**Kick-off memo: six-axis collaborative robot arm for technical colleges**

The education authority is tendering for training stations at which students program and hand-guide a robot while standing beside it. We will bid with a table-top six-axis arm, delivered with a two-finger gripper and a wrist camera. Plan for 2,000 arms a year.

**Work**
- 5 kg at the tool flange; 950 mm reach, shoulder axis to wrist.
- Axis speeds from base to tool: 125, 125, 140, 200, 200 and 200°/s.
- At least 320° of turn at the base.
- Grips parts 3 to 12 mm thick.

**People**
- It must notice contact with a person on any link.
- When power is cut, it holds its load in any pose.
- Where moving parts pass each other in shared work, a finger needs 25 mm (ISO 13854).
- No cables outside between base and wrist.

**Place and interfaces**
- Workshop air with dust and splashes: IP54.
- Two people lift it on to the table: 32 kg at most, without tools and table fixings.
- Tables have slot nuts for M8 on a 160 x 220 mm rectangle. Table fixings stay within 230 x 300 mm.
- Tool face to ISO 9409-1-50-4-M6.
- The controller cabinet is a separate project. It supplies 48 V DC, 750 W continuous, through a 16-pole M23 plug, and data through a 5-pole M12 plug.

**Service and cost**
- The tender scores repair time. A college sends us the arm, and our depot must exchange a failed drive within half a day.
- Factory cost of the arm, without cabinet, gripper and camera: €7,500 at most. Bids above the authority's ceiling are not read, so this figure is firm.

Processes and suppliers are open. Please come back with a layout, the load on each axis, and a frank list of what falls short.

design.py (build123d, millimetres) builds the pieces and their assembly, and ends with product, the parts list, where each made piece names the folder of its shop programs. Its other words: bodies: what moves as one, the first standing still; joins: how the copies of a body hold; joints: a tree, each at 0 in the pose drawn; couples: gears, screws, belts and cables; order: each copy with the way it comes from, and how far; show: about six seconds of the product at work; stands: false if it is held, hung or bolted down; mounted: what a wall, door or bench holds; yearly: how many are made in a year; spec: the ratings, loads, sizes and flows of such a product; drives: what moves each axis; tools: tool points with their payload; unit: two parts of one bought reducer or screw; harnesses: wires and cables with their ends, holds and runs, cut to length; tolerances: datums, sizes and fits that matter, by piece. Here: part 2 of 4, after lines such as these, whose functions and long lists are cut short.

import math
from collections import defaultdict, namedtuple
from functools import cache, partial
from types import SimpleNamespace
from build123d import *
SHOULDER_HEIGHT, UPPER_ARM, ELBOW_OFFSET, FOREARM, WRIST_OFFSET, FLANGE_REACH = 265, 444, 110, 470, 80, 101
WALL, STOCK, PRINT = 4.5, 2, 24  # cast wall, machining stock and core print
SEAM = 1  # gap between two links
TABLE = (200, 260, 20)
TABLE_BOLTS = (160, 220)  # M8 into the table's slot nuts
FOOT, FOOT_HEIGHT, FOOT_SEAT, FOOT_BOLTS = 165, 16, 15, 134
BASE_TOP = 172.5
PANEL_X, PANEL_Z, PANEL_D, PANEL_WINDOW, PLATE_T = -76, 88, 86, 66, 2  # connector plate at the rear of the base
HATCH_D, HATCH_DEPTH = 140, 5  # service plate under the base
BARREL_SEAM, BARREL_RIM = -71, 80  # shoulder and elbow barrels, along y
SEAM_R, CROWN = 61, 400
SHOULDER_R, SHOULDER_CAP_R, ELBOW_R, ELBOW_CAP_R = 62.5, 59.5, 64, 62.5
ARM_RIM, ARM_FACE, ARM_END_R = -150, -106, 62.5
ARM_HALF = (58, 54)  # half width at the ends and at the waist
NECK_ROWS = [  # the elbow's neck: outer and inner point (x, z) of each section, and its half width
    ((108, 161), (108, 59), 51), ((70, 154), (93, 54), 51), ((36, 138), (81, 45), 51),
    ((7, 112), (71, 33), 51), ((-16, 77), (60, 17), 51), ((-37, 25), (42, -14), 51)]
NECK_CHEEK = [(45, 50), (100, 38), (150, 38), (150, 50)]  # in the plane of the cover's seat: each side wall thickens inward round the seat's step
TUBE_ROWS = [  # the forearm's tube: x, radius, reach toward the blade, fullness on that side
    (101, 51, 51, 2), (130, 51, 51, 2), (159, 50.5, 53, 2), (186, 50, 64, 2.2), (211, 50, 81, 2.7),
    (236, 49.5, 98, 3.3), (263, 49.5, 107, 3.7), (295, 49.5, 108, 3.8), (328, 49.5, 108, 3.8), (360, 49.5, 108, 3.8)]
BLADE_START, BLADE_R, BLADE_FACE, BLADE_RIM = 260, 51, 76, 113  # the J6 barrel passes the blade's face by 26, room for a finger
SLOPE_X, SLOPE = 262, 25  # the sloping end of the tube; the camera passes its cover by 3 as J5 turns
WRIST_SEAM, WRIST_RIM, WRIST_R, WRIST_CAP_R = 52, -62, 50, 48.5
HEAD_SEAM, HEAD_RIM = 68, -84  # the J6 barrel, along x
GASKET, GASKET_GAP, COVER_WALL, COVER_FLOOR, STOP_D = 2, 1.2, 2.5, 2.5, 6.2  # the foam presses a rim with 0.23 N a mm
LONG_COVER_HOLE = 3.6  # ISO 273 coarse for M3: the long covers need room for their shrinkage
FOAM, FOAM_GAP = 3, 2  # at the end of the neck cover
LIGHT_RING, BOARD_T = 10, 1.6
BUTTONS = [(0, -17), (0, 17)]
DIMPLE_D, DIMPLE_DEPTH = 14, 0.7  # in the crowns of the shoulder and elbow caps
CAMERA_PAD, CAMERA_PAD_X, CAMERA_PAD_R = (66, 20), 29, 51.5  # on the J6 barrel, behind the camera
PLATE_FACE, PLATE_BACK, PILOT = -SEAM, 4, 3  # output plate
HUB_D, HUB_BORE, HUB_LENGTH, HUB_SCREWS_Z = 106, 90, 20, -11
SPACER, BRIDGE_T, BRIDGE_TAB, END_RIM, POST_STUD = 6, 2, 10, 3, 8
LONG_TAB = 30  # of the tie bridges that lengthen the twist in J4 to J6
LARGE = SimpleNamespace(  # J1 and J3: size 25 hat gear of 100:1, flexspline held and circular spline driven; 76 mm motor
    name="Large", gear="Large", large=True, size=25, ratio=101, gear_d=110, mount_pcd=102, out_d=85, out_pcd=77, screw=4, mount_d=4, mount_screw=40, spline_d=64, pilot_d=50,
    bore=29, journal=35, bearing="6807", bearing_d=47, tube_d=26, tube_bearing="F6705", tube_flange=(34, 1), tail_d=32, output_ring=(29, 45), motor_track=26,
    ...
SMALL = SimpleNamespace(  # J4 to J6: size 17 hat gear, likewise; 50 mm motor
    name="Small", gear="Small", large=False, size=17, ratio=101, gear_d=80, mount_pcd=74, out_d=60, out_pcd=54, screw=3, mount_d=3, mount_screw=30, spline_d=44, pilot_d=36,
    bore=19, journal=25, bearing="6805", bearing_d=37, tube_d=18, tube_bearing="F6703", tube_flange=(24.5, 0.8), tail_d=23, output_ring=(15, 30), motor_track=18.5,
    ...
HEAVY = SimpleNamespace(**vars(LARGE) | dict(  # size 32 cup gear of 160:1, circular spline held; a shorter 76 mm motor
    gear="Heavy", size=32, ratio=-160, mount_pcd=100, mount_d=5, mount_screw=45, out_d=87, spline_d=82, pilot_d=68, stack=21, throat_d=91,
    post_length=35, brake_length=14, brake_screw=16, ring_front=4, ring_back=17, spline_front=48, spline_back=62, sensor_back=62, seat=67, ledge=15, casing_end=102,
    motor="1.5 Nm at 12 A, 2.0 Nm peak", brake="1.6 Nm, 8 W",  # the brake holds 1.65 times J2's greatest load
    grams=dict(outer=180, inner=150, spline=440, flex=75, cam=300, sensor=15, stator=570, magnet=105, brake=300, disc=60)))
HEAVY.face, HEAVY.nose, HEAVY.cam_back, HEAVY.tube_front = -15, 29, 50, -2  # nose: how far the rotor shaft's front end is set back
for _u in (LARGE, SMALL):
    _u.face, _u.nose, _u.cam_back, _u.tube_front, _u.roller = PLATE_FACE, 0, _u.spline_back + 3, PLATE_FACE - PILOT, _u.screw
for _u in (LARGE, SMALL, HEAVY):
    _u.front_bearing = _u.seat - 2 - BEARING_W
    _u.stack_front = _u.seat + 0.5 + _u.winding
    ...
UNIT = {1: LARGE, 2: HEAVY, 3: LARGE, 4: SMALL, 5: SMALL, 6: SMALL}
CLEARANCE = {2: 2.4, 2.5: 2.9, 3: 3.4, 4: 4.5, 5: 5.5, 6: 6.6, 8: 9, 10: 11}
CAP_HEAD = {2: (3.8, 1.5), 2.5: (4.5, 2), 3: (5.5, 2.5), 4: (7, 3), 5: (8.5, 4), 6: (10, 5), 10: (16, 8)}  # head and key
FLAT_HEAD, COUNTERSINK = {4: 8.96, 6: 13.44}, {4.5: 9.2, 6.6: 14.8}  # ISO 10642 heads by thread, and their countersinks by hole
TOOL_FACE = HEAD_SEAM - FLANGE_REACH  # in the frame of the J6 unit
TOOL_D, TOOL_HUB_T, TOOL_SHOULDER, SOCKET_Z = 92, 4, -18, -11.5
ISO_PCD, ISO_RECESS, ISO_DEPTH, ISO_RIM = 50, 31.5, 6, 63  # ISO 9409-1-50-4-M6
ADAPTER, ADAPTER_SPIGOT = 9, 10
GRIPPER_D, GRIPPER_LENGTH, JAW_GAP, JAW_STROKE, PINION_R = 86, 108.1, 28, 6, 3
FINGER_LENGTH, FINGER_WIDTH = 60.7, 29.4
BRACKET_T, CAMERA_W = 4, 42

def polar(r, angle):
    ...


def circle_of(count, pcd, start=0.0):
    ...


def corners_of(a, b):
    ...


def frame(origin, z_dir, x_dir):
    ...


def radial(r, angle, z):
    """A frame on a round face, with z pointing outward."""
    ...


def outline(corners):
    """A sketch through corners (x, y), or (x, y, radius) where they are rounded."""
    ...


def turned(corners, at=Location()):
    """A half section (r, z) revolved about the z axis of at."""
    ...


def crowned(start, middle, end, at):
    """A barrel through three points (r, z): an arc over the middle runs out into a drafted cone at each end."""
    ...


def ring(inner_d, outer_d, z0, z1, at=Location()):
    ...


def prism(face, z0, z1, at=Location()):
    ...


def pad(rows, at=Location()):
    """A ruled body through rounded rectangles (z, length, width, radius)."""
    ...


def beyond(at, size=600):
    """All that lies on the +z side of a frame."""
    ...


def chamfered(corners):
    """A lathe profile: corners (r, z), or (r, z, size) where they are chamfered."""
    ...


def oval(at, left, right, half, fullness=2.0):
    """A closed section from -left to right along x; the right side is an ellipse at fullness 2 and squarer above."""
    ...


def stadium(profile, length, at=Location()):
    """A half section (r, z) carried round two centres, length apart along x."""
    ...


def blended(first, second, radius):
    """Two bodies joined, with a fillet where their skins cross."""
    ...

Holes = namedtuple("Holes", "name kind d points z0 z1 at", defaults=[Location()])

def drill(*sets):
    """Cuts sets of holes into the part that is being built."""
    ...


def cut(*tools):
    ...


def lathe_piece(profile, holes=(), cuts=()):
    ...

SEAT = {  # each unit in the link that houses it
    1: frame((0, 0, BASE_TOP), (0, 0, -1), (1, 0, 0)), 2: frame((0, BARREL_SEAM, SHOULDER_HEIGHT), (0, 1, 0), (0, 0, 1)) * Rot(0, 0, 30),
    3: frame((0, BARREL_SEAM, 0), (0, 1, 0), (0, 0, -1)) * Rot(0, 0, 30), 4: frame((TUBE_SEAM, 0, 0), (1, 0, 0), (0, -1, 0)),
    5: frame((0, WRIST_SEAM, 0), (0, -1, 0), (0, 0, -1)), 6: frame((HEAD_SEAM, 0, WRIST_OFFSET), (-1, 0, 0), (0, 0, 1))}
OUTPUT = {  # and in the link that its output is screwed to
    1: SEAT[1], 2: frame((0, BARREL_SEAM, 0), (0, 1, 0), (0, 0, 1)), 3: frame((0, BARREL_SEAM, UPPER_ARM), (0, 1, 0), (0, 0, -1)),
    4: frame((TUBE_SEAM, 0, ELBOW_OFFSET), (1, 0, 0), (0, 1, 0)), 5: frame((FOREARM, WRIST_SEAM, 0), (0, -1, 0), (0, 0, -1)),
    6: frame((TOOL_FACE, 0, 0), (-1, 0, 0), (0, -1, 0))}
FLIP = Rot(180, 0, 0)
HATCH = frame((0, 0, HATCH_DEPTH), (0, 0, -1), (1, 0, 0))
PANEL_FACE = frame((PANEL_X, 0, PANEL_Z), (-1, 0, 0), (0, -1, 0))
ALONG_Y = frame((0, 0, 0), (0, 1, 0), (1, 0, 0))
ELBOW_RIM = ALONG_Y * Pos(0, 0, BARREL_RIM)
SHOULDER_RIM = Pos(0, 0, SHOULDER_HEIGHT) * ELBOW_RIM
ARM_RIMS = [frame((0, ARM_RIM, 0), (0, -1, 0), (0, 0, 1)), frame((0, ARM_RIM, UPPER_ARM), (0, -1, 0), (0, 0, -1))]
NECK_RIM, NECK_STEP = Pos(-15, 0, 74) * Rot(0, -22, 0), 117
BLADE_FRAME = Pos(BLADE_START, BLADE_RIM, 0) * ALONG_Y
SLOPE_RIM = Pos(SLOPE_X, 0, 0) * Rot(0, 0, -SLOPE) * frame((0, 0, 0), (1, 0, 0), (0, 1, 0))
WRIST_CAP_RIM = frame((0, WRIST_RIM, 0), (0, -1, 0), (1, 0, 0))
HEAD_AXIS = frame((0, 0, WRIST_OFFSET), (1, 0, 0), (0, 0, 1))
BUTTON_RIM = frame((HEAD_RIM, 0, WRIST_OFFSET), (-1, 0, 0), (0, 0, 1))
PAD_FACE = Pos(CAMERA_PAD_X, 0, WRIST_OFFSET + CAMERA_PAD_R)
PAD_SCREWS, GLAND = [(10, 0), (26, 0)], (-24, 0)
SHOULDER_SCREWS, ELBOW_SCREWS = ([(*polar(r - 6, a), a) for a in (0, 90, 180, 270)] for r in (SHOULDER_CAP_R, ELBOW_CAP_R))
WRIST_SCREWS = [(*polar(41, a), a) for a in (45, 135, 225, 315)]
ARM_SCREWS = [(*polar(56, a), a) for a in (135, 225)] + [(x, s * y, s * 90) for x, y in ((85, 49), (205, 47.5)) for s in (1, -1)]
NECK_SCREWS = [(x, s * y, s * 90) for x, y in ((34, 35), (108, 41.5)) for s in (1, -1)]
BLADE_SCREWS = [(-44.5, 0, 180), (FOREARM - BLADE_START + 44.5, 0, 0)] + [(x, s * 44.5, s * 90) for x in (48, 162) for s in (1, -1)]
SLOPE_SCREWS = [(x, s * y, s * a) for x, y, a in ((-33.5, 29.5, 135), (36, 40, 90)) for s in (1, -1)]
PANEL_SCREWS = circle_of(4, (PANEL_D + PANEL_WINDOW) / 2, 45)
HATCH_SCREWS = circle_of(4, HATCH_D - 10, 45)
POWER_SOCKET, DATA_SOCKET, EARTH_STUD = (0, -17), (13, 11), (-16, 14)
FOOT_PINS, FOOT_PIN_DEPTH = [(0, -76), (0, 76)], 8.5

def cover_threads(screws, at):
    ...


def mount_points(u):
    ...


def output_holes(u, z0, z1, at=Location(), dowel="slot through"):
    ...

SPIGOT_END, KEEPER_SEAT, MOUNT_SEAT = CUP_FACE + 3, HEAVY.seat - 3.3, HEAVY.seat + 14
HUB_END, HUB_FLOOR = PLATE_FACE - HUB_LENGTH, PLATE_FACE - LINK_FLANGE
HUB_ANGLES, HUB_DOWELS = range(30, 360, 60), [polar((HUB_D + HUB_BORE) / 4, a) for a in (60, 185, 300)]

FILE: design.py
@cache
def make_screw(d, length):
    head, key = CAP_HEAD[d]
    with BuildPart() as screw:
        revolve(Plane.XZ * outline(chamfered([(0, -length), (d / 2, -length, min(0.12 * d, 0.6)), (d / 2, 0), (head / 2, 0), (head / 2, d, 0.09 * d), (0, d)])), Axis.Z)
        with BuildSketch(Plane.XY.offset(d)):
            RegularPolygon(key / 2, 6, major_radius=False)
        extrude(amount=-0.55 * d, mode=Mode.SUBTRACT)
    return screw.part


def low_head_screw(d, length, head, key):
    with BuildPart() as screw:
        revolve(Plane.XZ * outline(chamfered([(0, -length), (d / 2, -length, 0.1 * d), *head])), Axis.Z)
        with BuildSketch(Plane.XY.offset(head[-1][1])):
            RegularPolygon(key / 2, 6, major_radius=False)
        extrude(amount=-0.37 * d, mode=Mode.SUBTRACT)
    return screw.part


def make_button_screw(d, length):
    head = [(0.5, 0), (0.95, 0), (0.95, 0.08), (0.87, 0.22), (0.4, 0.55), (0, 0.55)]
    return low_head_screw(d, length, [(r * d, z * d) for r, z in head], (d + 1) / 2)


def make_countersunk_screw(d, length):
    return low_head_screw(d, length, [(d / 2, (d - FLAT_HEAD[d]) / 2), (FLAT_HEAD[d] / 2, 0), (0, 0)], CAP_HEAD[d - 1][1])


def head_depth(d):
    """How far a countersunk head lies under the face."""
    return (COUNTERSINK[CLEARANCE[d]] - FLAT_HEAD[d]) / 2


def make_set_screw(d, length):
    return low_head_screw(d, length, [(d / 2, 0), (0, 0)], 1.3)


def make_o_ring(bore, cord):
    with BuildPart() as o_ring:
        Torus((bore + cord) / 2, cord / 2)
    return o_ring.part


def make_dowel(d, length):
    return lathe_piece(chamfered([(0, 0), (d / 2, 0, 0.4), (d / 2, length, 0.4), (0, length)]))


# ================================================================ links
# A casting is its skin less its room. The skin carries stock on machined faces; the room runs out through the openings.
def seat_room(u, r):
    """Half section of the room round a joint unit, from outside the seam to behind its ledge."""
    seat, throat = u.gear_d / 2 - STOCK, u.throat_d / 2 - STOCK
    return [(0, -PRINT), (seat, -PRINT), (seat, u.seat - STOCK, 2), (throat, u.seat - STOCK), (throat, u.seat + u.ledge), (r, u.seat + u.ledge + 2, 3)]


def sleeve(u, at):
    """The metal round a unit's seat, which no other room may enter."""
    r = u.gear_d / 2 + WALL
    return turned([(0, -PRINT), (r, -PRINT), (r, u.seat + u.ledge - 1, 2), (0, u.seat + u.ledge - 1)], at)


SPOT_FACES = Holes("J2 screw seats", "sink", 9.5, mount_points(HEAVY), MOUNT_SEAT + 6, MOUNT_SEAT, SEAT[2])


def seat_threads(j):
    """A hat gear is screwed to its ledge from the seam. J2's screws come from under the cap, through ledge, motor flange and circular spline."""
    u = UNIT[j]
    if u is HEAVY:
        return Holes(f"J{j} unit", "drill", CLEARANCE[u.mount_d], mount_points(u), u.seat, MOUNT_SEAT, SEAT[j])
    return Holes(f"J{j} unit", "tap", u.screw, mount_points(u), u.seat, u.ring_front + u.mount_screw + 1.5, SEAT[j])


def machine_seat(j):
    """Seam face, H7 bore with a lead-in, ledge and threads for a joint unit."""
    u = UNIT[j]
    r, throat, end = u.gear_d / 2, u.throat_d / 2, u.seat + u.ledge + 1
    cut(turned(chamfered([(0, -5), (r + 13, -5), (r + 13, 0), (r, 0, 0.6), (r, u.seat), (throat, u.seat), (throat, end), (0, end)]), SEAT[j]))
    drill(seat_threads(j))


def socket_room(r):
    """Half section of the room in a link's socket for a hub."""
    return [(0, PRINT), (HUB_D / 2 - STOCK, PRINT), (HUB_D / 2 - STOCK, HUB_END + STOCK, 2), (HUB_BORE / 2 - 1, HUB_END + STOCK),
            (HUB_BORE / 2 - 1, HUB_END - 8, 2), (r, HUB_END - 11, 3)]


def socket_holes(j):
    return [Holes("hub screws", "countersink", CLEARANCE[6], [(0, 0)], 0, -9.5, OUTPUT[j] * radial(SEAM_R + 0.5, a, HUB_SCREWS_Z) * Rot(0, 0, 45)) for a in HUB_ANGLES]


def socket_dowel(j):
    """Clearance holes: 0.044 round the largest m6 pin, where hub and link together misplace it by 0.04. The link goes on and off by hand."""
    return Holes("hub dowels", "ream", 5.1, HUB_DOWELS, HUB_END, HUB_END - 5.5, OUTPUT[j])


BRIDGE_ROOM = 3  # behind the heavy hub, whose tie bridge lies on its far end


def machine_socket(j):
    cut(turned(chamfered([(0, 5), (SEAM_R + 4, 5), (SEAM_R + 4, PLATE_FACE), (HUB_D / 2, PLATE_FACE, 0.6), (HUB_D / 2, HUB_END), (0, HUB_END)]), OUTPUT[j]))
    if UNIT[j] is HEAVY:
        cut(ring(0, HUB_BORE, HUB_END - BRIDGE_ROOM, HUB_END, OUTPUT[j]))
    drill(*socket_holes(j), socket_dowel(j))


SPOT_FACE_D = 63


def machine_flange(j):
    """The wall that a small unit's output is screwed to: face, pilot bore, spot face and holes."""
    r = SMALL.pilot_d / 2
    cut(turned(chamfered([(0, 5), (54, 5), (54, PLATE_FACE), (r, PLATE_FACE, 0.6), (r, HUB_FLOOR), (0, HUB_FLOOR)]), OUTPUT[j]))
    drill(*output_holes(SMALL, PLATE_FACE, HUB_FLOOR, OUTPUT[j]))
    cut(ring(0, SPOT_FACE_D, HUB_FLOOR - 3, HUB_FLOOR, OUTPUT[j]))


def lug(screw, r, z0, z1, draft=0.0):
    """A boss or pocket round a cover screw that runs out to the wall."""
    x, y, angle = screw
    grown = r + (z1 - z0) * math.tan(math.radians(draft))
    wires = [Pos(0, 0, z) * Wire([Edge.make_three_point_arc((0, s), (-s, 0), (0, -s)), *Wire.make_polygon([(0, -s), (20, -s), (20, s), (0, s)], close=False).edges()])
             for z, s in ((z0, r), (z1, grown))]
    return Pos(x, y) * Rot(0, 0, angle) * (Solid.make_loft(wires, True) if draft else Solid.extrude(Face(wires[0]), (0, 0, z1 - z0)))


def bosses(screws, at):
    return [at * lug(s, 4.5, -14, PRINT + 1) for s in screws]


@cache
def base_skin():
    foot = pad([(-STOCK, FOOT + 0.6, FOOT + 0.6, 14.3), (FOOT_HEIGHT - 2, FOOT - 0.6, FOOT - 0.6, 13.7), (FOOT_HEIGHT, FOOT - 4, FOOT - 4, 12)])
    column = turned([(0, 5), (80, 5), (80, FOOT_HEIGHT), (76.5, FOOT_HEIGHT + 2.5, 5), (70, 152, 40), (SEAM_R + 0.5, BASE_TOP + STOCK), (0, BASE_TOP + STOCK)])
    column = blended(column, ring(0, PANEL_D + 1, -30, 15, PANEL_FACE), 4) - ring(0, PANEL_D + 16, STOCK, 20, PANEL_FACE)
    return foot.fuse(column).clean().solid()


@cache
def base_room():
    lip, floor = HATCH_D / 2 - 11, BASE_TOP - HATCH_DEPTH - 12
    web, ledge = LARGE.sensor_back + 1, LARGE.seat + LARGE.ledge
    profile = seat_room(LARGE, 0)[:-1] + [(58, ledge, 2), (58, web, 3), (66.3, web, 3), (71.5, floor, 3), (lip, floor), (lip, BASE_TOP + PRINT), (0, BASE_TOP + PRINT)]
    relief = turned([(0, 9), (59, 9, 2), (64.5, 22, 10), (65.5, 40, 3), (0, 40)], SEAT[1])
    window = ring(0, PANEL_WINDOW, -17.5, PRINT, PANEL_FACE * Rot(0, 0, 90))
    return turned(profile, SEAT[1]).fuse(relief, window).clean().solid()


FOOT_HOLES = [Holes("foundation bolts", "drill", CLEARANCE[10], corners_of(FOOT_BOLTS, FOOT_BOLTS), 0, FOOT_HEIGHT),
              *[Holes("locating pin", kind, 6, [at], 0, FOOT_PIN_DEPTH) for kind, at in zip(("ream", "slot"), FOOT_PINS)], cover_threads(HATCH_SCREWS, HATCH)]
WASHER_SEATS = Holes("washer seats", "sink", 22, FOOT_HOLES[0].points, FOOT_HEIGHT, FOOT_SEAT)


def make_base():
    with BuildPart() as base:
        add(base_skin())
        cut(base_room(), beyond(FLIP), ring(0, HATCH_D + 1, -1, HATCH_DEPTH))
        cut(ring(0, PANEL_D + 12, 0, 5, PANEL_FACE))
        machine_seat(1)
        drill(*FOOT_HOLES, WASHER_SEATS, cover_threads(PANEL_SCREWS, PANEL_FACE))
    return base.part


def barrel(r, cap_r, at):
    return crowned((SEAM_R - 0.3, BARREL_SEAM - STOCK), (r, 0), (cap_r, BARREL_RIM + STOCK), at)


def barrel_room(j, r, cap_r, screws, rim):
    length = BARREL_RIM - BARREL_SEAM
    room = turned(seat_room(UNIT[j], r - WALL) + [(cap_r - WALL - 0.5, length + PRINT), (0, length + PRINT)], SEAT[j])
    return room.cut(*bosses(screws, rim))


@cache
def shoulder_skin():
    z = BASE_TOP + SEAM - STOCK
    neck = turned([(0, z), (SEAM_R + 0.3, z), (SEAM_R, z + 22, 60), (57, z + 48, 60), (55, SHOULDER_HEIGHT), (0, SHOULDER_HEIGHT)], Rot(0, 0, 90))
    return blended(barrel(SHOULDER_R, SHOULDER_CAP_R, Pos(0, 0, SHOULDER_HEIGHT) * ALONG_Y * Rot(0, 0, -90)), neck, 7)


@cache
def shoulder_room():
    neck = turned(socket_room(52) + [(50, -75), (0, -75)], OUTPUT[1]) - sleeve(HEAVY, SEAT[2])
    return barrel_room(2, SHOULDER_R, SHOULDER_CAP_R, SHOULDER_SCREWS, SHOULDER_RIM).fuse(neck).clean().solid()


def make_shoulder():
    with BuildPart() as shoulder:
        add(shoulder_skin())
        cut(shoulder_room(), beyond(SHOULDER_RIM))
        machine_seat(2)
        machine_socket(1)
        drill(SPOT_FACES, cover_threads(SHOULDER_SCREWS, SHOULDER_RIM))
    return shoulder.part


def arm_beam(wall):
    depth = ARM_FACE - ARM_RIM + 6 - wall
    rows = zip((0, UPPER_ARM / 2, UPPER_ARM), (*ARM_HALF, ARM_HALF[0]))
    return Solid.make_loft([oval(frame((0, ARM_RIM - 6, z), (0, 0, 1), (0, 1, 0)), 30, depth, half - wall, 2.8) for z, half in rows])


@cache
def upper_arm_skin():
    hub = [(0, STOCK - SEAM), (SEAM_R, STOCK - SEAM), (ARM_END_R + 1.6, -140), (0, -140)]
    skin = blended(arm_beam(0), Compound([turned(hub, OUTPUT[j] * Rot(0, 0, 90)) for j in (2, 3)]), 14)
    return (skin - beyond(ARM_RIMS[0] * Pos(0, 0, STOCK))).solid()


@cache
def upper_arm_room():
    """A closed box section between two open ends, with a window under each cover."""
    depth = ARM_RIM - BARREL_SEAM - PRINT
    hubs = [turned(socket_room(SEAM_R - WALL + 0.5) + [(ARM_END_R - WALL, depth), (0, depth)], OUTPUT[j] * Rot(0, 0, 90)) for j in (2, 3)]
    windows = [pad([(-8, 56, 50, 16), (PRINT, 56, 50, 16)], rim * Pos(165, 0, 0)) for rim in ARM_RIMS]
    room = (arm_beam(WALL) - beyond(ARM_RIMS[0] * Pos(0, 0, -4))).fuse(*hubs, *windows)
    return room.cut(*[b for rim in ARM_RIMS for b in bosses(ARM_SCREWS, rim)]).clean().solid()


def make_upper_arm():
    with BuildPart() as arm:
        add(upper_arm_skin())
        cut(upper_arm_room(), beyond(ARM_RIMS[0]))
        machine_socket(2)
        machine_socket(3)
        drill(*[cover_threads(ARM_SCREWS, rim) for rim in ARM_RIMS])
    return arm.part


@cache
def neck(wall):
    sections = []
    for outer, inner, half in NECK_ROWS:
        a, b = Vector(outer[0], 0, outer[1]), Vector(inner[0], 0, inner[1])
        reach = (a - b).length / 2 - wall
        sections.append(oval(frame((a + b) / 2, Vector(0, 1, 0).cross(a - b), a - b), reach, reach, half - wall))
    return Solid.make_loft(sections)


def neck_opening(drop=0.0, back=0.0):
    """What lies over the stepped seat of the neck cover."""
    return NECK_RIM * Solid.make_box(NECK_STEP + 40 - back, 140, 90, Plane((-40, -70, -drop)))


@cache
def elbow_skin():
    skin = blended(barrel(ELBOW_R, ELBOW_CAP_R, ALONG_Y * Rot(0, 0, 110)), neck(0), 8)
    return skin.cut(beyond(OUTPUT[4] * Pos(0, 0, STOCK - SEAM), 60), neck_opening(-STOCK, STOCK)).solid()


@cache
def elbow_room():
    way = neck(WALL).cut(beyond(OUTPUT[4] * Pos(0, 0, HUB_FLOOR - 1.5), 60), sleeve(LARGE, SEAT[3]), *bosses(NECK_SCREWS, NECK_RIM))
    cheeks = [prism(outline([(x, s * y) for x, y in NECK_CHEEK]), -40, 40, NECK_RIM) for s in (1, -1)]
    return barrel_room(3, ELBOW_R, ELBOW_CAP_R, ELBOW_SCREWS, ELBOW_RIM).fuse(way.cut(*cheeks)).clean().solid()


def make_elbow():
    with BuildPart() as elbow:
        add(elbow_skin())
        cut(elbow_room(), beyond(ELBOW_RIM), neck_opening())
        machine_seat(3)
        machine_flange(4)
        drill(cover_threads(ELBOW_SCREWS, ELBOW_RIM), cover_threads(NECK_SCREWS, NECK_RIM))
    return elbow.part


@cache
def tube(wall):
    return Solid.make_loft([oval(frame((x, 0, 0), (1, 0, 0), (0, 1, 0)), r - wall, reach - wall, r - wall, full) for x, r, reach, full in TUBE_ROWS])


def blade(wall, past):
    floor, r = BLADE_FACE - BLADE_RIM + wall, BLADE_R - wall
    return stadium([(0, floor), (r - 0.5, floor + 2, 14 - wall), (r, past), (0, past)], FOREARM - BLADE_START, BLADE_FRAME)


@cache
def forearm_skin():
    root = WRIST_SEAM - BLADE_FACE - 22
    boss = turned([(0, STOCK - SEAM), (WRIST_CAP_R - 0.2, STOCK - SEAM), (WRIST_CAP_R + 1, root), (0, root)], OUTPUT[5] * Rot(0, 0, 90))
    shaft = tube(0).cut(beyond(SLOPE_RIM * Pos(0, 0, STOCK)), beyond(SEAT[4] * FLIP * Pos(0, 0, STOCK)))
    return shaft.fuse(blade(0, STOCK)).fuse(boss).clean().solid()


SLOPE_WINDOW, SLOPE_EDGE = (74, 58, 26), 46


@cache
def forearm_room():
    u = SMALL
    seat = turned(seat_room(u, 42) + [(42, 70), (0, 70)], SEAT[4])
    relief = turned([(0, 9), (46, 9, 3), (46, u.sensor_back - 3, 3), (0, u.sensor_back - 3)], SEAT[4])
    way = tube(WALL).cut(beyond(SLOPE_RIM * Pos(0, 0, -4)), beyond(SEAT[4] * FLIP * Pos(0, 0, -u.seat - u.ledge - 3)), *bosses(SLOPE_SCREWS, SLOPE_RIM))
    window = pad([(-12, *SLOPE_WINDOW), (PRINT, *SLOPE_WINDOW)], SLOPE_RIM * Pos(-1.5, 0, 0))
    r, top = WRIST_CAP_R - WALL, WRIST_SEAM - BLADE_FACE - WALL - 12
    well = turned([(0, top), (r, top), (r, HUB_FLOOR - 0.5, 3), (0, HUB_FLOOR - 0.5)], OUTPUT[5])  # inside the boss, down to the output's screws
    trough = blade(WALL, PRINT).fuse(well).cut(*bosses(BLADE_SCREWS, BLADE_FRAME), ring(0, SPOT_FACE_D - 2, HUB_FLOOR - 2.5, 0, OUTPUT[5]))
    return way.fuse(seat, relief, window).fuse(trough).clean().solid()


def slope_opening():
    return SLOPE_RIM * Solid.make_box(SLOPE_EDGE + 81, 120, 10, Plane((-80, -60, 0)))


def make_forearm():
    with BuildPart() as forearm:
        add(forearm_skin())
        cut(forearm_room(), beyond(BLADE_FRAME), slope_opening())
        machine_seat(4)
        machine_flange(5)
        drill(cover_threads(BLADE_SCREWS, BLADE_FRAME), cover_threads(SLOPE_SCREWS, SLOPE_RIM))
    return forearm.part


def camera_pad(length, width):
    """It lies across the die's parting, so its face is cast as a low roof."""
    roof = outline([(-width, -8), (width, -8), (width, 0.7), (0, 1.3), (-width, 0.7)])
    return PAD_FACE * (pad([(-5, length + 3, width + 3, 11), (STOCK + 1, length, width, 9.5)]) & prism(roof, -length, length, Plane.YZ.location)).solid()


PAD_HOLES = [Holes("camera bracket", "tap", 4, PAD_SCREWS, 0, -7.2, PAD_FACE), Holes("cable gland", "tap through", 8, [GLAND], 0, -7.5, PAD_FACE)]


@cache
def wrist_skin():
    cross = crowned((WRIST_CAP_R, WRIST_RIM - STOCK), (WRIST_R, 0), (WRIST_CAP_R, WRIST_SEAM + STOCK), ALONG_Y * Rot(0, 0, 90))
    head = turned([(0, HEAD_RIM - STOCK), (WRIST_CAP_R, HEAD_RIM - STOCK), (WRIST_R - 0.5, HEAD_SEAM + STOCK), (0, HEAD_SEAM + STOCK)], HEAD_AXIS)
    return blended(cross, head, 18).fuse(camera_pad(*CAMERA_PAD)).clean().solid()


@cache
def wrist_room():
    rooms = []
    for j, other, length, rim in ((5, 6, WRIST_SEAM - WRIST_RIM, WRIST_CAP_RIM), (6, 5, HEAD_SEAM - HEAD_RIM, BUTTON_RIM)):
        room = turned(seat_room(SMALL, WRIST_R - WALL - 0.3) + [(WRIST_CAP_R - WALL, length + PRINT), (0, length + PRINT)], SEAT[j])
        rooms.append(room.cut(sleeve(SMALL, SEAT[other]), *bosses(WRIST_SCREWS, rim)))
    cable_way = pad([(22, 46, 30, 12), (WRIST_OFFSET - 22, 46, 30, 12)], Pos(-9, -17, 0))
    return rooms[0].fuse(rooms[1], cable_way).clean().solid()


def make_wrist():
    with BuildPart() as wrist:
        add(wrist_skin())
        cut(wrist_room(), beyond(WRIST_CAP_RIM), beyond(BUTTON_RIM), beyond(PAD_FACE))
        machine_seat(5)
        machine_seat(6)
        drill(cover_threads(WRIST_SCREWS, WRIST_CAP_RIM), cover_threads(WRIST_SCREWS, BUTTON_RIM), *PAD_HOLES)
    return wrist.part


# ================================================================ covers
# A cover's body stands on z = 0. Given a wall, the same function gives the room inside, which reaches below z = 0.
def cap_profile(r, skirt, crown, edge, wall, flat, dimple=0.0):
    """A drafted skirt, a rounded edge and a shallow cone, whose top is flat, or dished round the pip of the gate."""
    z0, top = -1 if wall else 0, crown - wall - (dimple if wall else 0)
    dish = [(flat - 1, top - dimple), (2.5, top - dimple), (2, top)] if dimple and not wall else []
    return [(0, z0), (r - wall - 0.03 * z0, z0), (r - wall - 0.03 * (skirt - wall), skirt - wall, edge - wall), (flat, top), *dish, (0, top)]


def shoulder_cap_body(wall=0.0):
    return turned(cap_profile(SHOULDER_CAP_R, 20, 27.5, 5, wall, DIMPLE_D / 2, DIMPLE_DEPTH), Rot(0, 0, 45))


def elbow_cap_body(wall=0.0):
    return turned(cap_profile(ELBOW_CAP_R, 21, 27.5, 5, wall, DIMPLE_D / 2, DIMPLE_DEPTH), Rot(0, 0, 45))


def wrist_cap_body(wall=0.0):
    return turned(cap_profile(WRIST_CAP_R, 17, 23, 7, wall, 5))


def blade_cover_body(wall=0.0):
    return stadium(cap_profile(BLADE_R, 9, 13.5, 7, wall, 18), FOREARM - BLADE_START)


def arm_cover_body(wall=0.0):
    def rim(inset, end, z):
        r, root, waist = ARM_END_R - inset, ARM_HALF[0] - 1.5 - inset, ARM_HALF[1] - 0.3 - inset
        x, far = math.sqrt(r * r - root * root), UPPER_ARM / 2 - 0.4 - end
        sides = [Edge.make_three_point_arc((x, s * root), ((x + far) / 2, s * (waist + 0.7)), (far, s * waist)) for s in (1, -1)]
        face = Face(Wire([Edge.make_three_point_arc((x, root), (-r, 0), (x, -root)), *sides, Edge.make_line((far, -waist), (far, waist))]))
        return Pos(0, 0, z) * face.fillet_2d(25, [v for v in face.vertices() if v.X < far - 1]).outer_wire()

    rows = [(wall, wall, -1 if wall else 0), (wall + 0.2, wall + 0.2, 6 - wall / 2), (0.6 * wall + 4, wall + 0.35, 10 - wall), (30, wall + 0.5, 13 - wall)]
    return Solid.make_loft([rim(*row) for row in rows], True)


def neck_cover_body(wall=0.0):
    """The crown of the elbow's neck; its front end presses a foam strip against the casting's step."""
    body = neck(wall) & (neck_opening(1 - GASKET_GAP, -1) if wall else neck_opening(-GASKET_GAP, FOAM_GAP))
    return (NECK_RIM * Pos(0, 0, GASKET_GAP)).inverse() * body.solid()


def slope_cover_body(wall=0.0):
    def rim(inset, z):
        half, edge = 49 - inset, SLOPE_EDGE - inset
        nose = Edge.make_ellipse(half / math.cos(math.radians(SLOPE)), half, start_angle=90, end_angle=270)
        face = Face(Wire([nose, *Wire.make_polygon([(0, -half), (edge, 1.5 - half), (edge, half - 1.5), (0, half)], close=False).edges()]))
        return Pos(0, 0, z) * face.fillet_2d(3, face.vertices().sort_by(Axis.X)[-2:]).outer_wire()

    return Solid.make_loft([rim(wall, -1 if wall else 0), rim(wall + 0.12, 4 - wall * 0.6), rim(4 + wall * 0.5, 6.5 - wall)], True)


def gasket_stops(screws, hole=CLEARANCE[3]):
    """Collars that pass through a gasket, so that the screws clamp solid and squeeze its foam by 0.8."""
    return [ring(hole, STOP_D, -GASKET_GAP, 0, Pos(*s[:2])) for s in screws]


def moulded_cover(body, screws, hole=CLEARANCE[3]):
    """A shell with a sunk pocket at each screw."""
    height = body().bounding_box().max.Z + 1
    with BuildPart() as cover:
        add(body())
        cut(body(COVER_WALL).cut(*[lug(s, 5.3, -2, height, 1.5) for s in screws]))
        cut([lug(s, 3.3, COVER_FLOOR, height, 1.5) for s in screws])
        drill(Holes("screws", "drill", hole, [s[:2] for s in screws], COVER_FLOOR, 0))
        add(gasket_stops(screws, hole))
    return cover.part


def make_shoulder_cap():
    return moulded_cover(shoulder_cap_body, SHOULDER_SCREWS)


def make_elbow_cap():
    return moulded_cover(elbow_cap_body, ELBOW_SCREWS)


def make_wrist_cap():
    return moulded_cover(wrist_cap_body, WRIST_SCREWS)


def make_arm_cover():
    return moulded_cover(arm_cover_body, ARM_SCREWS, LONG_COVER_HOLE)


def make_neck_cover():
    return moulded_cover(neck_cover_body, NECK_SCREWS)

def make_blade_cover():
    return moulded_cover(blade_cover_body, BLADE_SCREWS, LONG_COVER_HOLE)


def make_slope_cover():
    return moulded_cover(slope_cover_body, SLOPE_SCREWS)


def gasket_sketch(body, screws):
    """A strip under a cover's rim, with an eye at each screw."""
    underside = lambda solid: (face := solid.faces().filter_by(Plane.XY).sort_by(Axis.Z)[0]).moved(Pos(0, 0, -face.center().Z))
    with BuildSketch() as gasket:
        add(underside(body()))
        add(underside(body(3.8)).cut(*[underside(lug(s, 5, 0, 1)) for s in screws]), mode=Mode.SUBTRACT)
        with Locations(*[s[:2] for s in screws]):
            Circle(STOP_D / 2 + 0.2, mode=Mode.SUBTRACT)
    return gasket.sketch.faces().sort_by(SortBy.AREA)[-1]


NECK_FOAM = NECK_RIM * frame((NECK_STEP - FOAM_GAP / 2, 0, 0), (1, 0, 0), (0, 1, 0))


def neck_foam_sketch():
    """The arch of the neck's wall at the step."""
    end = lambda wall: (NECK_FOAM.inverse() * (neck(wall) & neck_opening(wall, FOAM_GAP / 2))).faces().filter_by(Plane.XY).sort_by(Axis.Z)[-1]
    return (end(0) - end(4)).face()


def plate_sketch(d, screws, gasket=False):
    """A round plate on the base, or the gasket under it, whose holes take a stop washer each."""
    with BuildSketch() as plate:
        Circle(d / 2)
        if gasket:
            Circle(d / 2 - 10, mode=Mode.SUBTRACT)
        with Locations(*screws):
            Circle((STOP_D + 0.4 if gasket else CLEARANCE[3]) / 2, mode=Mode.SUBTRACT)
    return plate.sketch.face()


GASKETS = {"Shoulder gasket": partial(gasket_sketch, shoulder_cap_body, SHOULDER_SCREWS), "Elbow gasket": partial(gasket_sketch, elbow_cap_body, ELBOW_SCREWS),
           "Wrist gasket": partial(gasket_sketch, wrist_cap_body, WRIST_SCREWS),
           "Arm gasket": partial(gasket_sketch, arm_cover_body, ARM_SCREWS), "Neck gasket": partial(gasket_sketch, neck_cover_body, NECK_SCREWS),
           "Blade gasket": partial(gasket_sketch, blade_cover_body, BLADE_SCREWS), "Slope gasket": partial(gasket_sketch, slope_cover_body, SLOPE_SCREWS),
           "Connector gasket": partial(plate_sketch, PANEL_D, PANEL_SCREWS, True), "Bottom gasket": partial(plate_sketch, HATCH_D, HATCH_SCREWS, True)}


def flat_piece(sketch, thickness):
    with BuildPart() as piece:
        extrude(sketch, thickness, dir=(0, 0, 1))
    return piece.part


def make_gasket(name):
    return flat_piece(GASKETS[name](), GASKET)


def make_neck_foam():
    return flat_piece(neck_foam_sketch(), FOAM)


def connector_plate_sketch():
    with BuildSketch() as plate:
        add(plate_sketch(PANEL_D, PANEL_SCREWS))
        for at, d in ((POWER_SOCKET, 20.3), (DATA_SOCKET, 16.3), (EARTH_STUD, CLEARANCE[4])):
            with Locations(at):
                Circle(d / 2, mode=Mode.SUBTRACT)
    return plate.sketch.face()


def make_connector_plate():
    return flat_piece(connector_plate_sketch(), PLATE_T)


def make_bottom_plate():
    return flat_piece(plate_sketch(HATCH_D, HATCH_SCREWS), PLATE_T)


# ================================================================ buttons and status light on the wrist
BUTTON_BOARD_Z, BUTTON_BOARD_D, BUTTON_CAP_HEIGHT = 2.4, 90, 11
BUTTON_SOCKETS = {"J1": (14, 22), "J2": (-22, 0), "J3": (20, -16)}  # under the board: from J6, to the flange, to the camera
CAP_KEY, CAP_KEY_HOLE = (30, 0), 4.5  # the cap seats only where its pin finds this hole in the board


def make_light_ring():
    """A translucent band; the button board lies on its ledge."""
    r = WRIST_CAP_R
    with BuildPart() as band:
        revolve(Plane.XZ * outline([(r - 11.5, 0), (r, 0), (r - 0.3, LIGHT_RING), (r - 2.6, LIGHT_RING), (r - 2.9, BUTTON_BOARD_Z, 0.5), (r - 11.3, BUTTON_BOARD_Z)]), Axis.Z)
        drill(Holes("screws", "drill", CLEARANCE[3], [s[:2] for s in WRIST_SCREWS], BUTTON_BOARD_Z, 0))
        add(gasket_stops(WRIST_SCREWS))
    return band.part


def button_board_sketch():
    with BuildSketch() as sketch:
        Circle(BUTTON_BOARD_D / 2)
        with Locations(CAP_KEY):
            Circle(CAP_KEY_HOLE / 2, mode=Mode.SUBTRACT)
    return sketch.sketch.face()


def make_button_board():
    with BuildPart() as board:
        extrude(button_board_sketch(), BOARD_T)
        drill(Holes("screws", "drill", 3.2, [s[:2] for s in WRIST_SCREWS], BOARD_T, 0))
    return board.part


def button_cap_body(wall=0.0):
    return turned(cap_profile(WRIST_CAP_R - 0.3, 7, BUTTON_CAP_HEIGHT, 5, wall, 30))


def button_collars():
    return [turned([(11.3, 0), (12.5, 0), (12.6, BUTTON_CAP_HEIGHT - 1), (11.2, BUTTON_CAP_HEIGHT - 1)], Pos(*at)) for at in BUTTONS]


def button_wells():
    ceiling = BUTTON_CAP_HEIGHT - COVER_WALL
    return [turned([(0, ceiling), (8.75, ceiling), (8.85, BUTTON_CAP_HEIGHT + 1), (0, BUTTON_CAP_HEIGHT + 1)], Pos(*at)) for at in BUTTONS]


def cap_key():
    tip, root = BUTTON_BOARD_Z - LIGHT_RING - GASKET_GAP - 1.5, BUTTON_CAP_HEIGHT - 1.5
    return turned([(0, tip), (1.3, tip, 0.6), (1.6, root), (0, root)], Pos(*CAP_KEY))


def make_button_cap():
    with BuildPart() as cap:
        add(moulded_cover(button_cap_body, WRIST_SCREWS))
        add([*button_collars(), cap_key()])
        cut(button_wells())
    return cap.part


def make_button():
    """A silicone key: its beaded sleeve seals on the cap's collar, its foot stands on the board, and a conical web 0.5 thick lets its stem reach the switch."""
    foot = LIGHT_RING + GASKET_GAP - BUTTON_BOARD_Z - BOARD_T
    top, stem = foot + BUTTON_CAP_HEIGHT + 1.5, 3
    return lathe_piece([(11.2, 0), (13.6, 0), (13.5, foot + 4.5), (12.5, foot + 4.5), (12.2, foot + 3.8), (12.53, foot + 3), (12.5, foot), (11.3, foot),
                        (11.2, 3.2), (8.7, 6.2), (8.5, top, 1.5), (0, top), (0, stem), (2.2, stem), (2.6, top - 3), (6.3, top - 3), (6.6, 5.4), (8.7, 5.4), (11.1, 2.5)])


# ================================================================ table plate and tool flange
TABLE_HOLES = [Holes("foundation bolts", "tap through", 10, corners_of(FOOT_BOLTS, FOOT_BOLTS), TABLE[2], 0),
               Holes("locating pins", "ream", 6, FOOT_PINS, TABLE[2], TABLE[2] - 8),
               Holes("table bolts", "drill", CLEARANCE[8], corners_of(*TABLE_BOLTS), TABLE[2], 0),
               Holes("table bolt heads", "sink", 15, corners_of(*TABLE_BOLTS), TABLE[2], TABLE[2] - 9)]


def make_table_plate():
    with BuildPart() as plate:
        Box(*TABLE, align=(Align.CENTER, Align.CENTER, Align.MIN))
        chamfer(plate.edges().group_by(Axis.Z)[-1], 1)
        drill(*TABLE_HOLES)
    return plate.part


TOOL_JOINT, TOOL_FLOOR = PLATE_FACE - TOOL_HUB_T, TOOL_FACE + ISO_DEPTH + 1.5
TOOL_SCREWS, TOOL_DOWEL, TOOL_BORE = circle_of(6, 81, 30), polar(40.5, 60), 70
ISO_SCREWS, ISO_DOWEL = circle_of(4, ISO_PCD, 45), (0, ISO_PCD / 2)
TOOL_HUB_PROFILE = chamfered([
    (TOOL_BORE / 2 - 2, TOOL_JOINT - 2), (TOOL_BORE / 2 - 0.02, TOOL_JOINT - 2, 0.4), (TOOL_BORE / 2 - 0.02, TOOL_JOINT), (TOOL_D / 2, TOOL_JOINT, 0.3),
    (TOOL_D / 2, PLATE_FACE, 0.3), (SMALL.pilot_d / 2, PLATE_FACE, 0.6), (SMALL.pilot_d / 2, TOOL_JOINT), (TOOL_BORE / 2 - 2, TOOL_JOINT)])
TOOL_HUB_HOLES = [*output_holes(SMALL, TOOL_JOINT, PLATE_FACE), Holes("flange screws", "tap through", 4, TOOL_SCREWS, TOOL_JOINT, PLATE_FACE),
                  Holes("flange dowel", "ream through", 3, [TOOL_DOWEL], TOOL_JOINT, PLATE_FACE)]
TOOL_FLANGE_PROFILE = chamfered([
    (0, TOOL_FACE + ISO_DEPTH), (ISO_RECESS / 2, TOOL_FACE + ISO_DEPTH), (ISO_RECESS / 2, TOOL_FACE, 0.5), (ISO_RIM / 2 - 0.01, TOOL_FACE, 0.5),
    (ISO_RIM / 2 - 0.01, TOOL_FACE + 7), (36, TOOL_SHOULDER), (TOOL_D / 2, TOOL_SHOULDER, 1), (TOOL_D / 2, TOOL_JOINT, 0.3),
    (TOOL_BORE / 2, TOOL_JOINT, 0.6), (TOOL_BORE / 2, TOOL_SHOULDER + 2), (19, TOOL_SHOULDER + 2), (19, TOOL_FLOOR), (0, TOOL_FLOOR)])
TOOL_FLANGE_HOLES = [Holes("ISO 9409 threads", "tap", 6, ISO_SCREWS, TOOL_FACE, TOOL_FACE + 10.5), Holes("ISO 9409 pin", "ream", 6, [ISO_DOWEL], TOOL_FACE, TOOL_FACE + 6),
                     Holes("flange screws", "drill", CLEARANCE[4], TOOL_SCREWS, TOOL_SHOULDER, TOOL_JOINT),
                     Holes("screw heads", "sink", 7.5, TOOL_SCREWS, TOOL_SHOULDER, TOOL_JOINT - 8),
                     Holes("flange dowel", "ream", 3, [TOOL_DOWEL], TOOL_JOINT, TOOL_JOINT - 4.5)]
SOCKET_FACES = [radial(TOOL_D / 2 - 1, a, SOCKET_Z) for a in (0, 180)]
SOCKET_NUT, SOCKET_SET = (10, 2.5), 0.7  # a socket is turned up to half a turn in or out, until its key suits the plug, and locked by its nut
SOCKET_FLATS = [at * Pos(0, 0, -SOCKET_NUT[1] - SOCKET_SET) for at in SOCKET_FACES]
TOOL_SOCKET_HOLES = [Holes("socket", "tap through", 8, [(0, 0)], 0, -7.5, at) for at in SOCKET_FLATS]


def make_tool_hub():
    return lathe_piece(TOOL_HUB_PROFILE, TOOL_HUB_HOLES)


def make_tool_flange():
    """Its face is ISO 9409-1-50-4-M6; two M8 sockets sit on flats of its rim."""
    return lathe_piece(TOOL_FLANGE_PROFILE, TOOL_FLANGE_HOLES + TOOL_SOCKET_HOLES, [beyond(at, 30) for at in SOCKET_FLATS])


# The tool is drawn from the flange's face, with z away from the wrist and the jaws along x.
ADAPTER_TOP, ADAPTER_D, ADAPTER_SEAT = ADAPTER + ADAPTER_SPIGOT, 66, 11
ADAPTER_PROFILE = chamfered([(10, -4, 0.5), (ISO_RECESS / 2 - 0.02, -4, 0.5), (ISO_RECESS / 2 - 0.02, 0), (ADAPTER_D / 2 - 0.02, 0, 0.5),
                             (ADAPTER_D / 2 - 0.02, ADAPTER_TOP, 0.6), (10, ADAPTER_TOP, 0.5)])
TOOL_PIN = (0, -ISO_PCD / 2)  # the ISO 9409 pin runs on through the adapter into the gripper
ADAPTER_HOLES = [Holes("ISO 9409 screws", "drill", CLEARANCE[6], ISO_SCREWS, ADAPTER_TOP, 0), Holes("screw heads", "sink", 11, ISO_SCREWS, ADAPTER_TOP, ADAPTER_SEAT),
                 Holes("ISO 9409 pin", "ream through", 6, [TOOL_PIN], ADAPTER_TOP, 0)]
COLLAR_SCREWS = [radial(ADAPTER_D / 2, a, ADAPTER + 5) for a in (90, 200, 340)]  # each 3 mm or more from a counterbore
ADAPTER_THREADS = [Holes("gripper screws", "tap", 4, [(0, 0)], 0, -8, at) for at in COLLAR_SCREWS]


def make_gripper_adapter():
    return lathe_piece(ADAPTER_PROFILE, ADAPTER_HOLES + ADAPTER_THREADS)


GRIPPER_END, GUARD_FACE = ADAPTER + GRIPPER_LENGTH, 24.4


def gripper_panels():
    """Where the light guards lie on the case's faces and flanks."""
    top, end = ADAPTER + 40, GRIPPER_END - 9
    face = outline([(-28.5, top), (28.5, top), (27.5, top + 9), (23, top + 10), (17, end, 2), (-17, end, 2), (-23, top + 10), (-27.5, top + 9)])
    flank = outline([(-14.5, top), (-9, top), (-9, top + 13), (9, top + 13), (9, top), (14.5, top), (9, end - 10, 2), (-9, end - 10, 2)])
    return [prism(face, 22, GUARD_FACE, Plane.XZ.location), prism(flank, -1.5, 0.6, Pos(40.2, 0, 0) * Rot(0, -3.6, 0) * Plane.YZ.location)]


def collar_arc(angle, inner, z0, z1):
    """A strip on the front of the gripper's collar."""
    section = outline([(inner, ADAPTER + z0), (43.2, ADAPTER + z0), (43.2, ADAPTER + z1), (inner, ADAPTER + z1)])
    return Rot(0, 0, 270 - angle / 2) * Solid.revolve(Plane.XZ * section, angle, Axis.Z)


def gripper_band():
    """A light guide that shows in two windows, and in a thin line below them."""
    return collar_arc(150, 41, 10, 24).cut(collar_arc(8, 42, 9, 20), collar_arc(152, 42, 19, 22.5)).solid()


def pinion_profile(play=0.0):
    """The gripper motor's rotor and the pinion between the two racks."""
    r, z = PINION_R - 0.05 + play, GRIPPER_END - 20
    return [(0, z - 25 - play), (10 + play, z - 25 - play), (10 + play, z + play), (r, z + play), (r, z + 15 + play), (0, z + 15 + play)]


def make_gripper_pinion():
    return lathe_piece(pinion_profile())


def make_gripper_body():
    r = GRIPPER_D / 2
    with BuildPart() as body:
        revolve(Plane.XZ * outline([(0, ADAPTER_TOP), (ADAPTER_D / 2, ADAPTER_TOP), (ADAPTER_D / 2, ADAPTER), (r, ADAPTER, 3), (r, ADAPTER + 26, 4), (21, ADAPTER + 36), (0, ADAPTER + 36)]), Axis.Z)
        add(pad([(ADAPTER + 26, 76, 48, 8), (GRIPPER_END - 3, 66, 46, 8), (GRIPPER_END, 62, 42, 6)]))
        extrude(Plane.XZ * outline([(-35, ADAPTER + 1), (-49, ADAPTER + 1, 2), (-49, ADAPTER + 32, 20), (-42, ADAPTER + 52, 3), (-35, ADAPTER + 52)]), 8, both=True)  # cable nose
        cut([gripper_band(), *[Rot(0, 0, a) * panel for panel in gripper_panels() for a in (0, 180)]])
        cut(ring(GRIPPER_D - 0.8, GRIPPER_D + 0.2, ADAPTER + 9.1, ADAPTER + 9.7) - Solid.make_box(20, 16, 30, Plane((-55, -8, 0))))  # seam of the collar
        with Locations(*[(x, 0, ADAPTER + 14) for x in (r, -49)]):  # seam between the shells
            Box(0.8, 0.6, 30, mode=Mode.SUBTRACT)
        drill(Holes("ISO 9409 pin", "drill", 6, [TOOL_PIN], ADAPTER_TOP, ADAPTER_TOP + 6),
              Holes("wells of the shells' screws", "sink", 6, corners_of(30, 57), ADAPTER + 36, ADAPTER + 28))
        guide = Solid.make_box(52, 11.1 - PINION_R, 6.1, Plane((-26, PINION_R - 0.05, GRIPPER_END - 10.05)))
        cut(guide, Rot(0, 0, 180) * guide, Solid.make_box(JAW_GAP + 12, 16.1, 5, Plane((-JAW_GAP / 2 - 6, -8.05, GRIPPER_END - 4.5))), turned(pinion_profile(0.05)))
        drill(*[h for at in COLLAR_SCREWS for h in (Holes("screws", "drill", CLEARANCE[4], [(0, 0)], 10, -1, at), Holes("heads", "sink", 7.5, [(0, 0)], 10, 5, at))])
    return body.part


def make_gripper_guard(k):
    with BuildPart() as guard:
        add(gripper_panels()[k])
        if k == 0:  # a sunk field, and in it the window over the force switch
            with BuildSketch(Plane.XZ.offset(GUARD_FACE)):
                add(outline([(-17.5, ADAPTER + 46, 2), (17.5, ADAPTER + 46, 2), (12, ADAPTER + 90, 2), (-12, ADAPTER + 90, 2)]))
            extrude(amount=-0.8, taper=55, mode=Mode.SUBTRACT)
            with BuildSketch(Plane.XZ):
                with Locations((0, ADAPTER + 60)):
                    SlotOverall(24, 9)
            extrude(amount=50, mode=Mode.SUBTRACT)
    return guard.part


def make_gripper_light():
    with BuildPart() as light:
        add(gripper_band())
    return light.part


def make_gripper_jaw():
    """A rack that slides in the case, and the tab that takes a finger."""
    with BuildPart() as jaw:
        add(Solid.make_box(34, 11 - PINION_R, 6, Plane((JAW_GAP / 2 - 28, PINION_R, GRIPPER_END - 10))))
        add(Solid.make_box(6, 8 - PINION_R, 2, Plane((JAW_GAP / 2, PINION_R, GRIPPER_END - 4))))
        add(Solid.make_box(6, 16, 15.5, Plane((JAW_GAP / 2, -8, GRIPPER_END - 2.5))))
        drill(Holes("finger screw", "drill", 5, [(0, 0)], 0, -7, FINGER_SCREW))
    return jaw.part


FINGER_SCREW, FINGER_SEAT, FINGER_SLEEVE = radial(JAW_GAP / 2 + 6, 0, GRIPPER_END + 7.5), 5, 7


def make_finger():
    """The pads grip work from 2 to 14 thick, the grooves pins from 5.5. A closed pocket with crush ribs is pushed over the jaw's tab and takes
    the moment of the finger's 70 N at 9 MPa; the screw bears on a steel sleeve and only keeps it on."""
    z0, z1, grip, root = GRIPPER_END + 0.7, GRIPPER_END + FINGER_LENGTH, 7, JAW_GAP / 2
    with BuildPart() as finger:
        side = outline([(root - 5, z0), (31.4, z0), (30, z0 + 34, 70), (19, z1, 4), (grip, z1, 2), (grip, z1 - 7), (grip + 2.5, z1 - 10), (grip, z1 - 13),
                        (grip, z0 + 26, 3), (root - 5, z0 + 20, 3)])
        extrude(Plane.XZ * side, FINGER_WIDTH, both=True)
        front = outline([(-FINGER_WIDTH / 2, z0), (FINGER_WIDTH / 2, z0), (9.5, z1, 3), (-9.5, z1, 3)])
        extrude(Plane.YZ * front, 50, both=True, mode=Mode.INTERSECT)
        with BuildSketch(Plane((root + 3, 0, z0))):
            Rectangle(6, 16.5)
            with GridLocations(3, 18, 2, 2):
                Circle(1, mode=Mode.SUBTRACT)
        extrude(amount=12.8, mode=Mode.SUBTRACT)
        cut(pad([(z0, 7.6, 18, 0.5), (z0 + 1, 5.6, 15.6, 0.3)], Pos(root + 3, 0)))
        drill(Holes("sleeve", "drill", FINGER_SLEEVE + 0.4, [(0, 0)], 12, 0, FINGER_SCREW), Holes("head", "sink", 10.4, [(0, 0)], 12, FINGER_SEAT, FINGER_SCREW),
              Holes("room for the screw's tip", "sink", CLEARANCE[5], [(0, 0)], -6, -7, FINGER_SCREW))
    return finger.part


# ================================================================ camera
# It is drawn on the wrist's pad, with z outward and x toward the tool. It looks away from the tool and stays with the wrist while J6 turns under it.
CAMERA_BACK, CAMERA_DEPTH, CAMERA_ENDS = 6.5, 26, (4, 55)
NOSE_LENGTH, NOSE_DEPTH = 12, 18  # the gripper's plug passes 2 under the camera's connector end
CAMERA_HEAD = Pos(-10, 0, 19) * Rot(0, -22, 0)
BRACKET_ENDS, BRACKET_TOE, BRACKET_HEIGHT = (3, 33), 10, 28  # an angle between pad and camera
CAMERA_SIDE = frame((0, -CAMERA_W / 2, 0), (0, -1, 0), (1, 0, 0))
CAMERA_SCREWS = [(x, CAMERA_BACK + CAMERA_DEPTH / 2) for x, _ in PAD_SCREWS]
CAMERA_PIVOT = Pos(-2, 0, 18.5) * Rot(90, 0, 0)
ETHERNET = frame((CAMERA_ENDS[1], 0, CAMERA_BACK + CAMERA_DEPTH - NOSE_DEPTH / 2), (1, 0, 0), (0, 0, 1))  # for set-up and logging, under a cap


def bracket_leg(root, end, holes):
    """A flat of the bracket, from the bend at y = root."""
    x0, x1 = BRACKET_ENDS
    with BuildSketch() as leg:
        add(outline([(x0, root), (x1, root), (x1, end, 4), (x0, end, 4)]))
        with Locations(*holes):
            Circle(CLEARANCE[4] / 2, mode=Mode.SUBTRACT)
    return leg.sketch.face()


def foot_sketch():
    return bracket_leg(BRACKET_T - CAMERA_W / 2, BRACKET_TOE, PAD_SCREWS)


def ear_sketch():
    return bracket_leg(2 * BRACKET_T, BRACKET_HEIGHT, CAMERA_SCREWS)


def make_camera_bracket():
    t, root, (x0, x1) = BRACKET_T, BRACKET_T - CAMERA_W / 2, BRACKET_ENDS
    with BuildPart() as bracket:
        extrude(foot_sketch(), t, dir=(0, 0, 1))
        revolve(Plane.XZ.offset(-root) * outline([(x0, 0), (x1, 0), (x1, t), (x0, t)]), Axis((0, root, 2 * t), (-1, 0, 0)), 90)
        extrude(CAMERA_SIDE * ear_sketch(), t, dir=(0, -1, 0))
    return bracket.part


def make_camera():
    (x0, x1), front = CAMERA_ENDS, CAMERA_BACK + CAMERA_DEPTH
    with BuildPart() as camera:
        add(pad([(x0 - x1, CAMERA_DEPTH, CAMERA_W, 3), (0, CAMERA_DEPTH, CAMERA_W, 3)], ETHERNET * Pos((NOSE_DEPTH - CAMERA_DEPTH) / 2, 0)))
        with Locations((x1, 0, CAMERA_BACK)):
            Box(2 * NOSE_LENGTH, 2 * CAMERA_W, 2 * (CAMERA_DEPTH - NOSE_DEPTH), mode=Mode.SUBTRACT)
        add(pad([(2, 40, 44, 5), (20, 43, 47, 6)], CAMERA_HEAD))
        add(ring(0, 22, -19, 19, CAMERA_PIVOT))
        cut(pad([(front - 0.8, 36, 28, 2), (front, 37, 29, 2.5)], Pos(x1 - 23, 0)))  # front panel
        cut(ring(0, 12, -6, 0, ETHERNET), *[ring(0, 12, 0, 5, at) for at in CAMERA_KNOBS])
        drill(Holes("threads", "drill", 4, CAMERA_SCREWS, 0, -8, CAMERA_SIDE), Holes("bezel screws", "drill", 2, BEZEL_SCREWS, 20, 15, CAMERA_HEAD),
              Holes("S-mount", "drill", 12, [(0, 0)], 20, 14, CAMERA_HEAD))
    return camera.part


CAMERA_KNOBS = [CAMERA_HEAD * radial(20.5, a, 10) for a in (90, 270)]
BEZEL_SCREWS = corners_of(36, 40)


def make_camera_knob():
    return lathe_piece([(0, 0), (6, 0), (6, 5, 1), (0, 5)])


def make_ethernet_cap():
    with BuildPart() as cap:
        revolve(Plane.XZ * outline([(0, -6), (6, -6), (6, 0), (7.5, 0), (7.5, 1.5, 0.5), (0, 1.5)]), Axis.Z)
        with Locations((0, 0, 1.5)):
            Box(10, 1.5, 2, mode=Mode.SUBTRACT)
    return cap.part


def make_camera_bezel():
    with BuildPart() as bezel:
        add(pad([(20, 46, 50, 7), (26, 46, 50, 7), (27, 44, 48, 6)]))
        cut(pad([(20, 29, 31, 3), (27, 32, 34, 4)]))
        drill(Holes("screw wells", "sink", 4.5, BEZEL_SCREWS, 27, 24), Holes("screws", "drill", CLEARANCE[2], BEZEL_SCREWS, 24, 19))
        with Locations(*[(0, y, 27) for y in (-23, 23)]):  # grip notches
            Box(8, 6, 4, mode=Mode.SUBTRACT)
    return bezel.part


def make_camera_lens():
    return lathe_piece([(0, 15), (6, 15), (6, 20), (14, 20), (14, 26), (11, 26), (10.5, 24.5), (5, 25.6), (0, 25.9)])


# ================================================================ sockets and fittings
def make_panel_socket(thread, flange, barrel_d, length):
    """A round socket, drawn from its panel face outward."""
    return lathe_piece(chamfered([(0, -9), (thread / 2, -9, 0.5), (thread / 2, 0), (flange / 2, 0), (flange / 2, 2.5, 0.5), (barrel_d / 2, 2.5),
                                  (barrel_d / 2, length, 0.4), (barrel_d / 2 - 1.2, length), (barrel_d / 2 - 1.2, length - 5), (0, length - 5)]))


def make_nut(d, across, height):
    with BuildPart() as nut:
        with BuildSketch():
            RegularPolygon(across / 2, 6, major_radius=False)
            Circle(d / 2, mode=Mode.SUBTRACT)
        extrude(amount=height)
    return nut.part


def make_socket_cap():
    return lathe_piece([(4, 3), (5.5, 3), (5.5, 10, 1), (0, 10), (0, 7.4), (4, 7.4)])


GLAND_HEIGHT, TOOL_CABLE_D = 11, 3.5


def make_gland():
    with BuildPart() as gland:
        revolve(Plane.XZ * outline([(0, -6), (4, -6), (4, 0), (5.3, 0), (5.3, GLAND_HEIGHT, 2), (0, GLAND_HEIGHT)]), Axis.Z)
        with BuildSketch():
            RegularPolygon(5.5, 6, major_radius=False)
        extrude(amount=3)
        drill(Holes("cable", "drill", TOOL_CABLE_D, [(0, 0)], GLAND_HEIGHT, -6))
    return gland.part


def make_angled_plug(socket_d, d, start, elbow, tail):
    """A coupling nut over the socket, and a back shell that turns toward +x."""
    with BuildPart() as plug:
        revolve(Plane.XZ * outline([(socket_d / 2, start), (d / 2, start), (d / 2, start + 0.55 * d), (0.42 * d, start + 0.55 * d), (0.42 * d, elbow + 0.42 * d, 0.2 * d),
                                    (0, elbow + 0.42 * d), (0, start + 0.4 * d), (socket_d / 2, start + 0.4 * d)]), Axis.Z)
        add(turned([(0, 0), (0.34 * d, 0), (0.34 * d, 0.7 * tail), (0.24 * d, tail), (0, tail)], radial(0, 0, elbow)))
    return plug.part


# ================================================================ where each copy goes, and in which order
PLACES, BODIES, JOINS, ORDER = defaultdict(list), defaultdict(list), [], []
UNITS = {}
ALUMINIUM, CAST, SHAFT_STEEL = "aluminium 6061-T6", "aluminium A356", "alloy steel 42CrMo4"
GREY, WHITE = "#72747b", "#e2dfdb"


def put(piece, body, *places):
    """Places copies of a piece on a body, and gives their names."""
    names = [f"{piece}-{len(PLACES[piece]) + k + 1}" for k in range(len(places))]
    PLACES[piece] += places
    BODIES[body] += names
    return names


def point(at, *xyz):
    return [round(v, 4) for v in (at * Pos(*xyz)).position]


def way(at, *xyz):
    return [round(v, 7) for v in ((at * Pos(*xyz)).position - at.position).normalized()]


def step(copies, at, side=1, travel=40):
    """The copies come in along the z axis of a frame."""
    return {"put": copies, "from": way(at, 0, 0, side), "travel": travel}


def join(kind, first, second):
    JOINS.extend([a, b, kind] for a in first for b in second)


def screws(piece, body, at, points, z=0.0, turn=Location()):
    return put(piece, body, *[at * Pos(p[0], p[1], z) * turn for p in points])


def tie_bridge_of(j, end):
    """The piece, and how far its tie stands from its bar. Each wrist joint has a long one where it has the room."""
    long = (j, end) in ((4, "front"), (5, "front"), (6, "rear"))
    return ("Long tie bridge", LONG_TAB - 4) if long else (f"{UNIT[j].name} tie bridge", BRIDGE_TAB - 4)
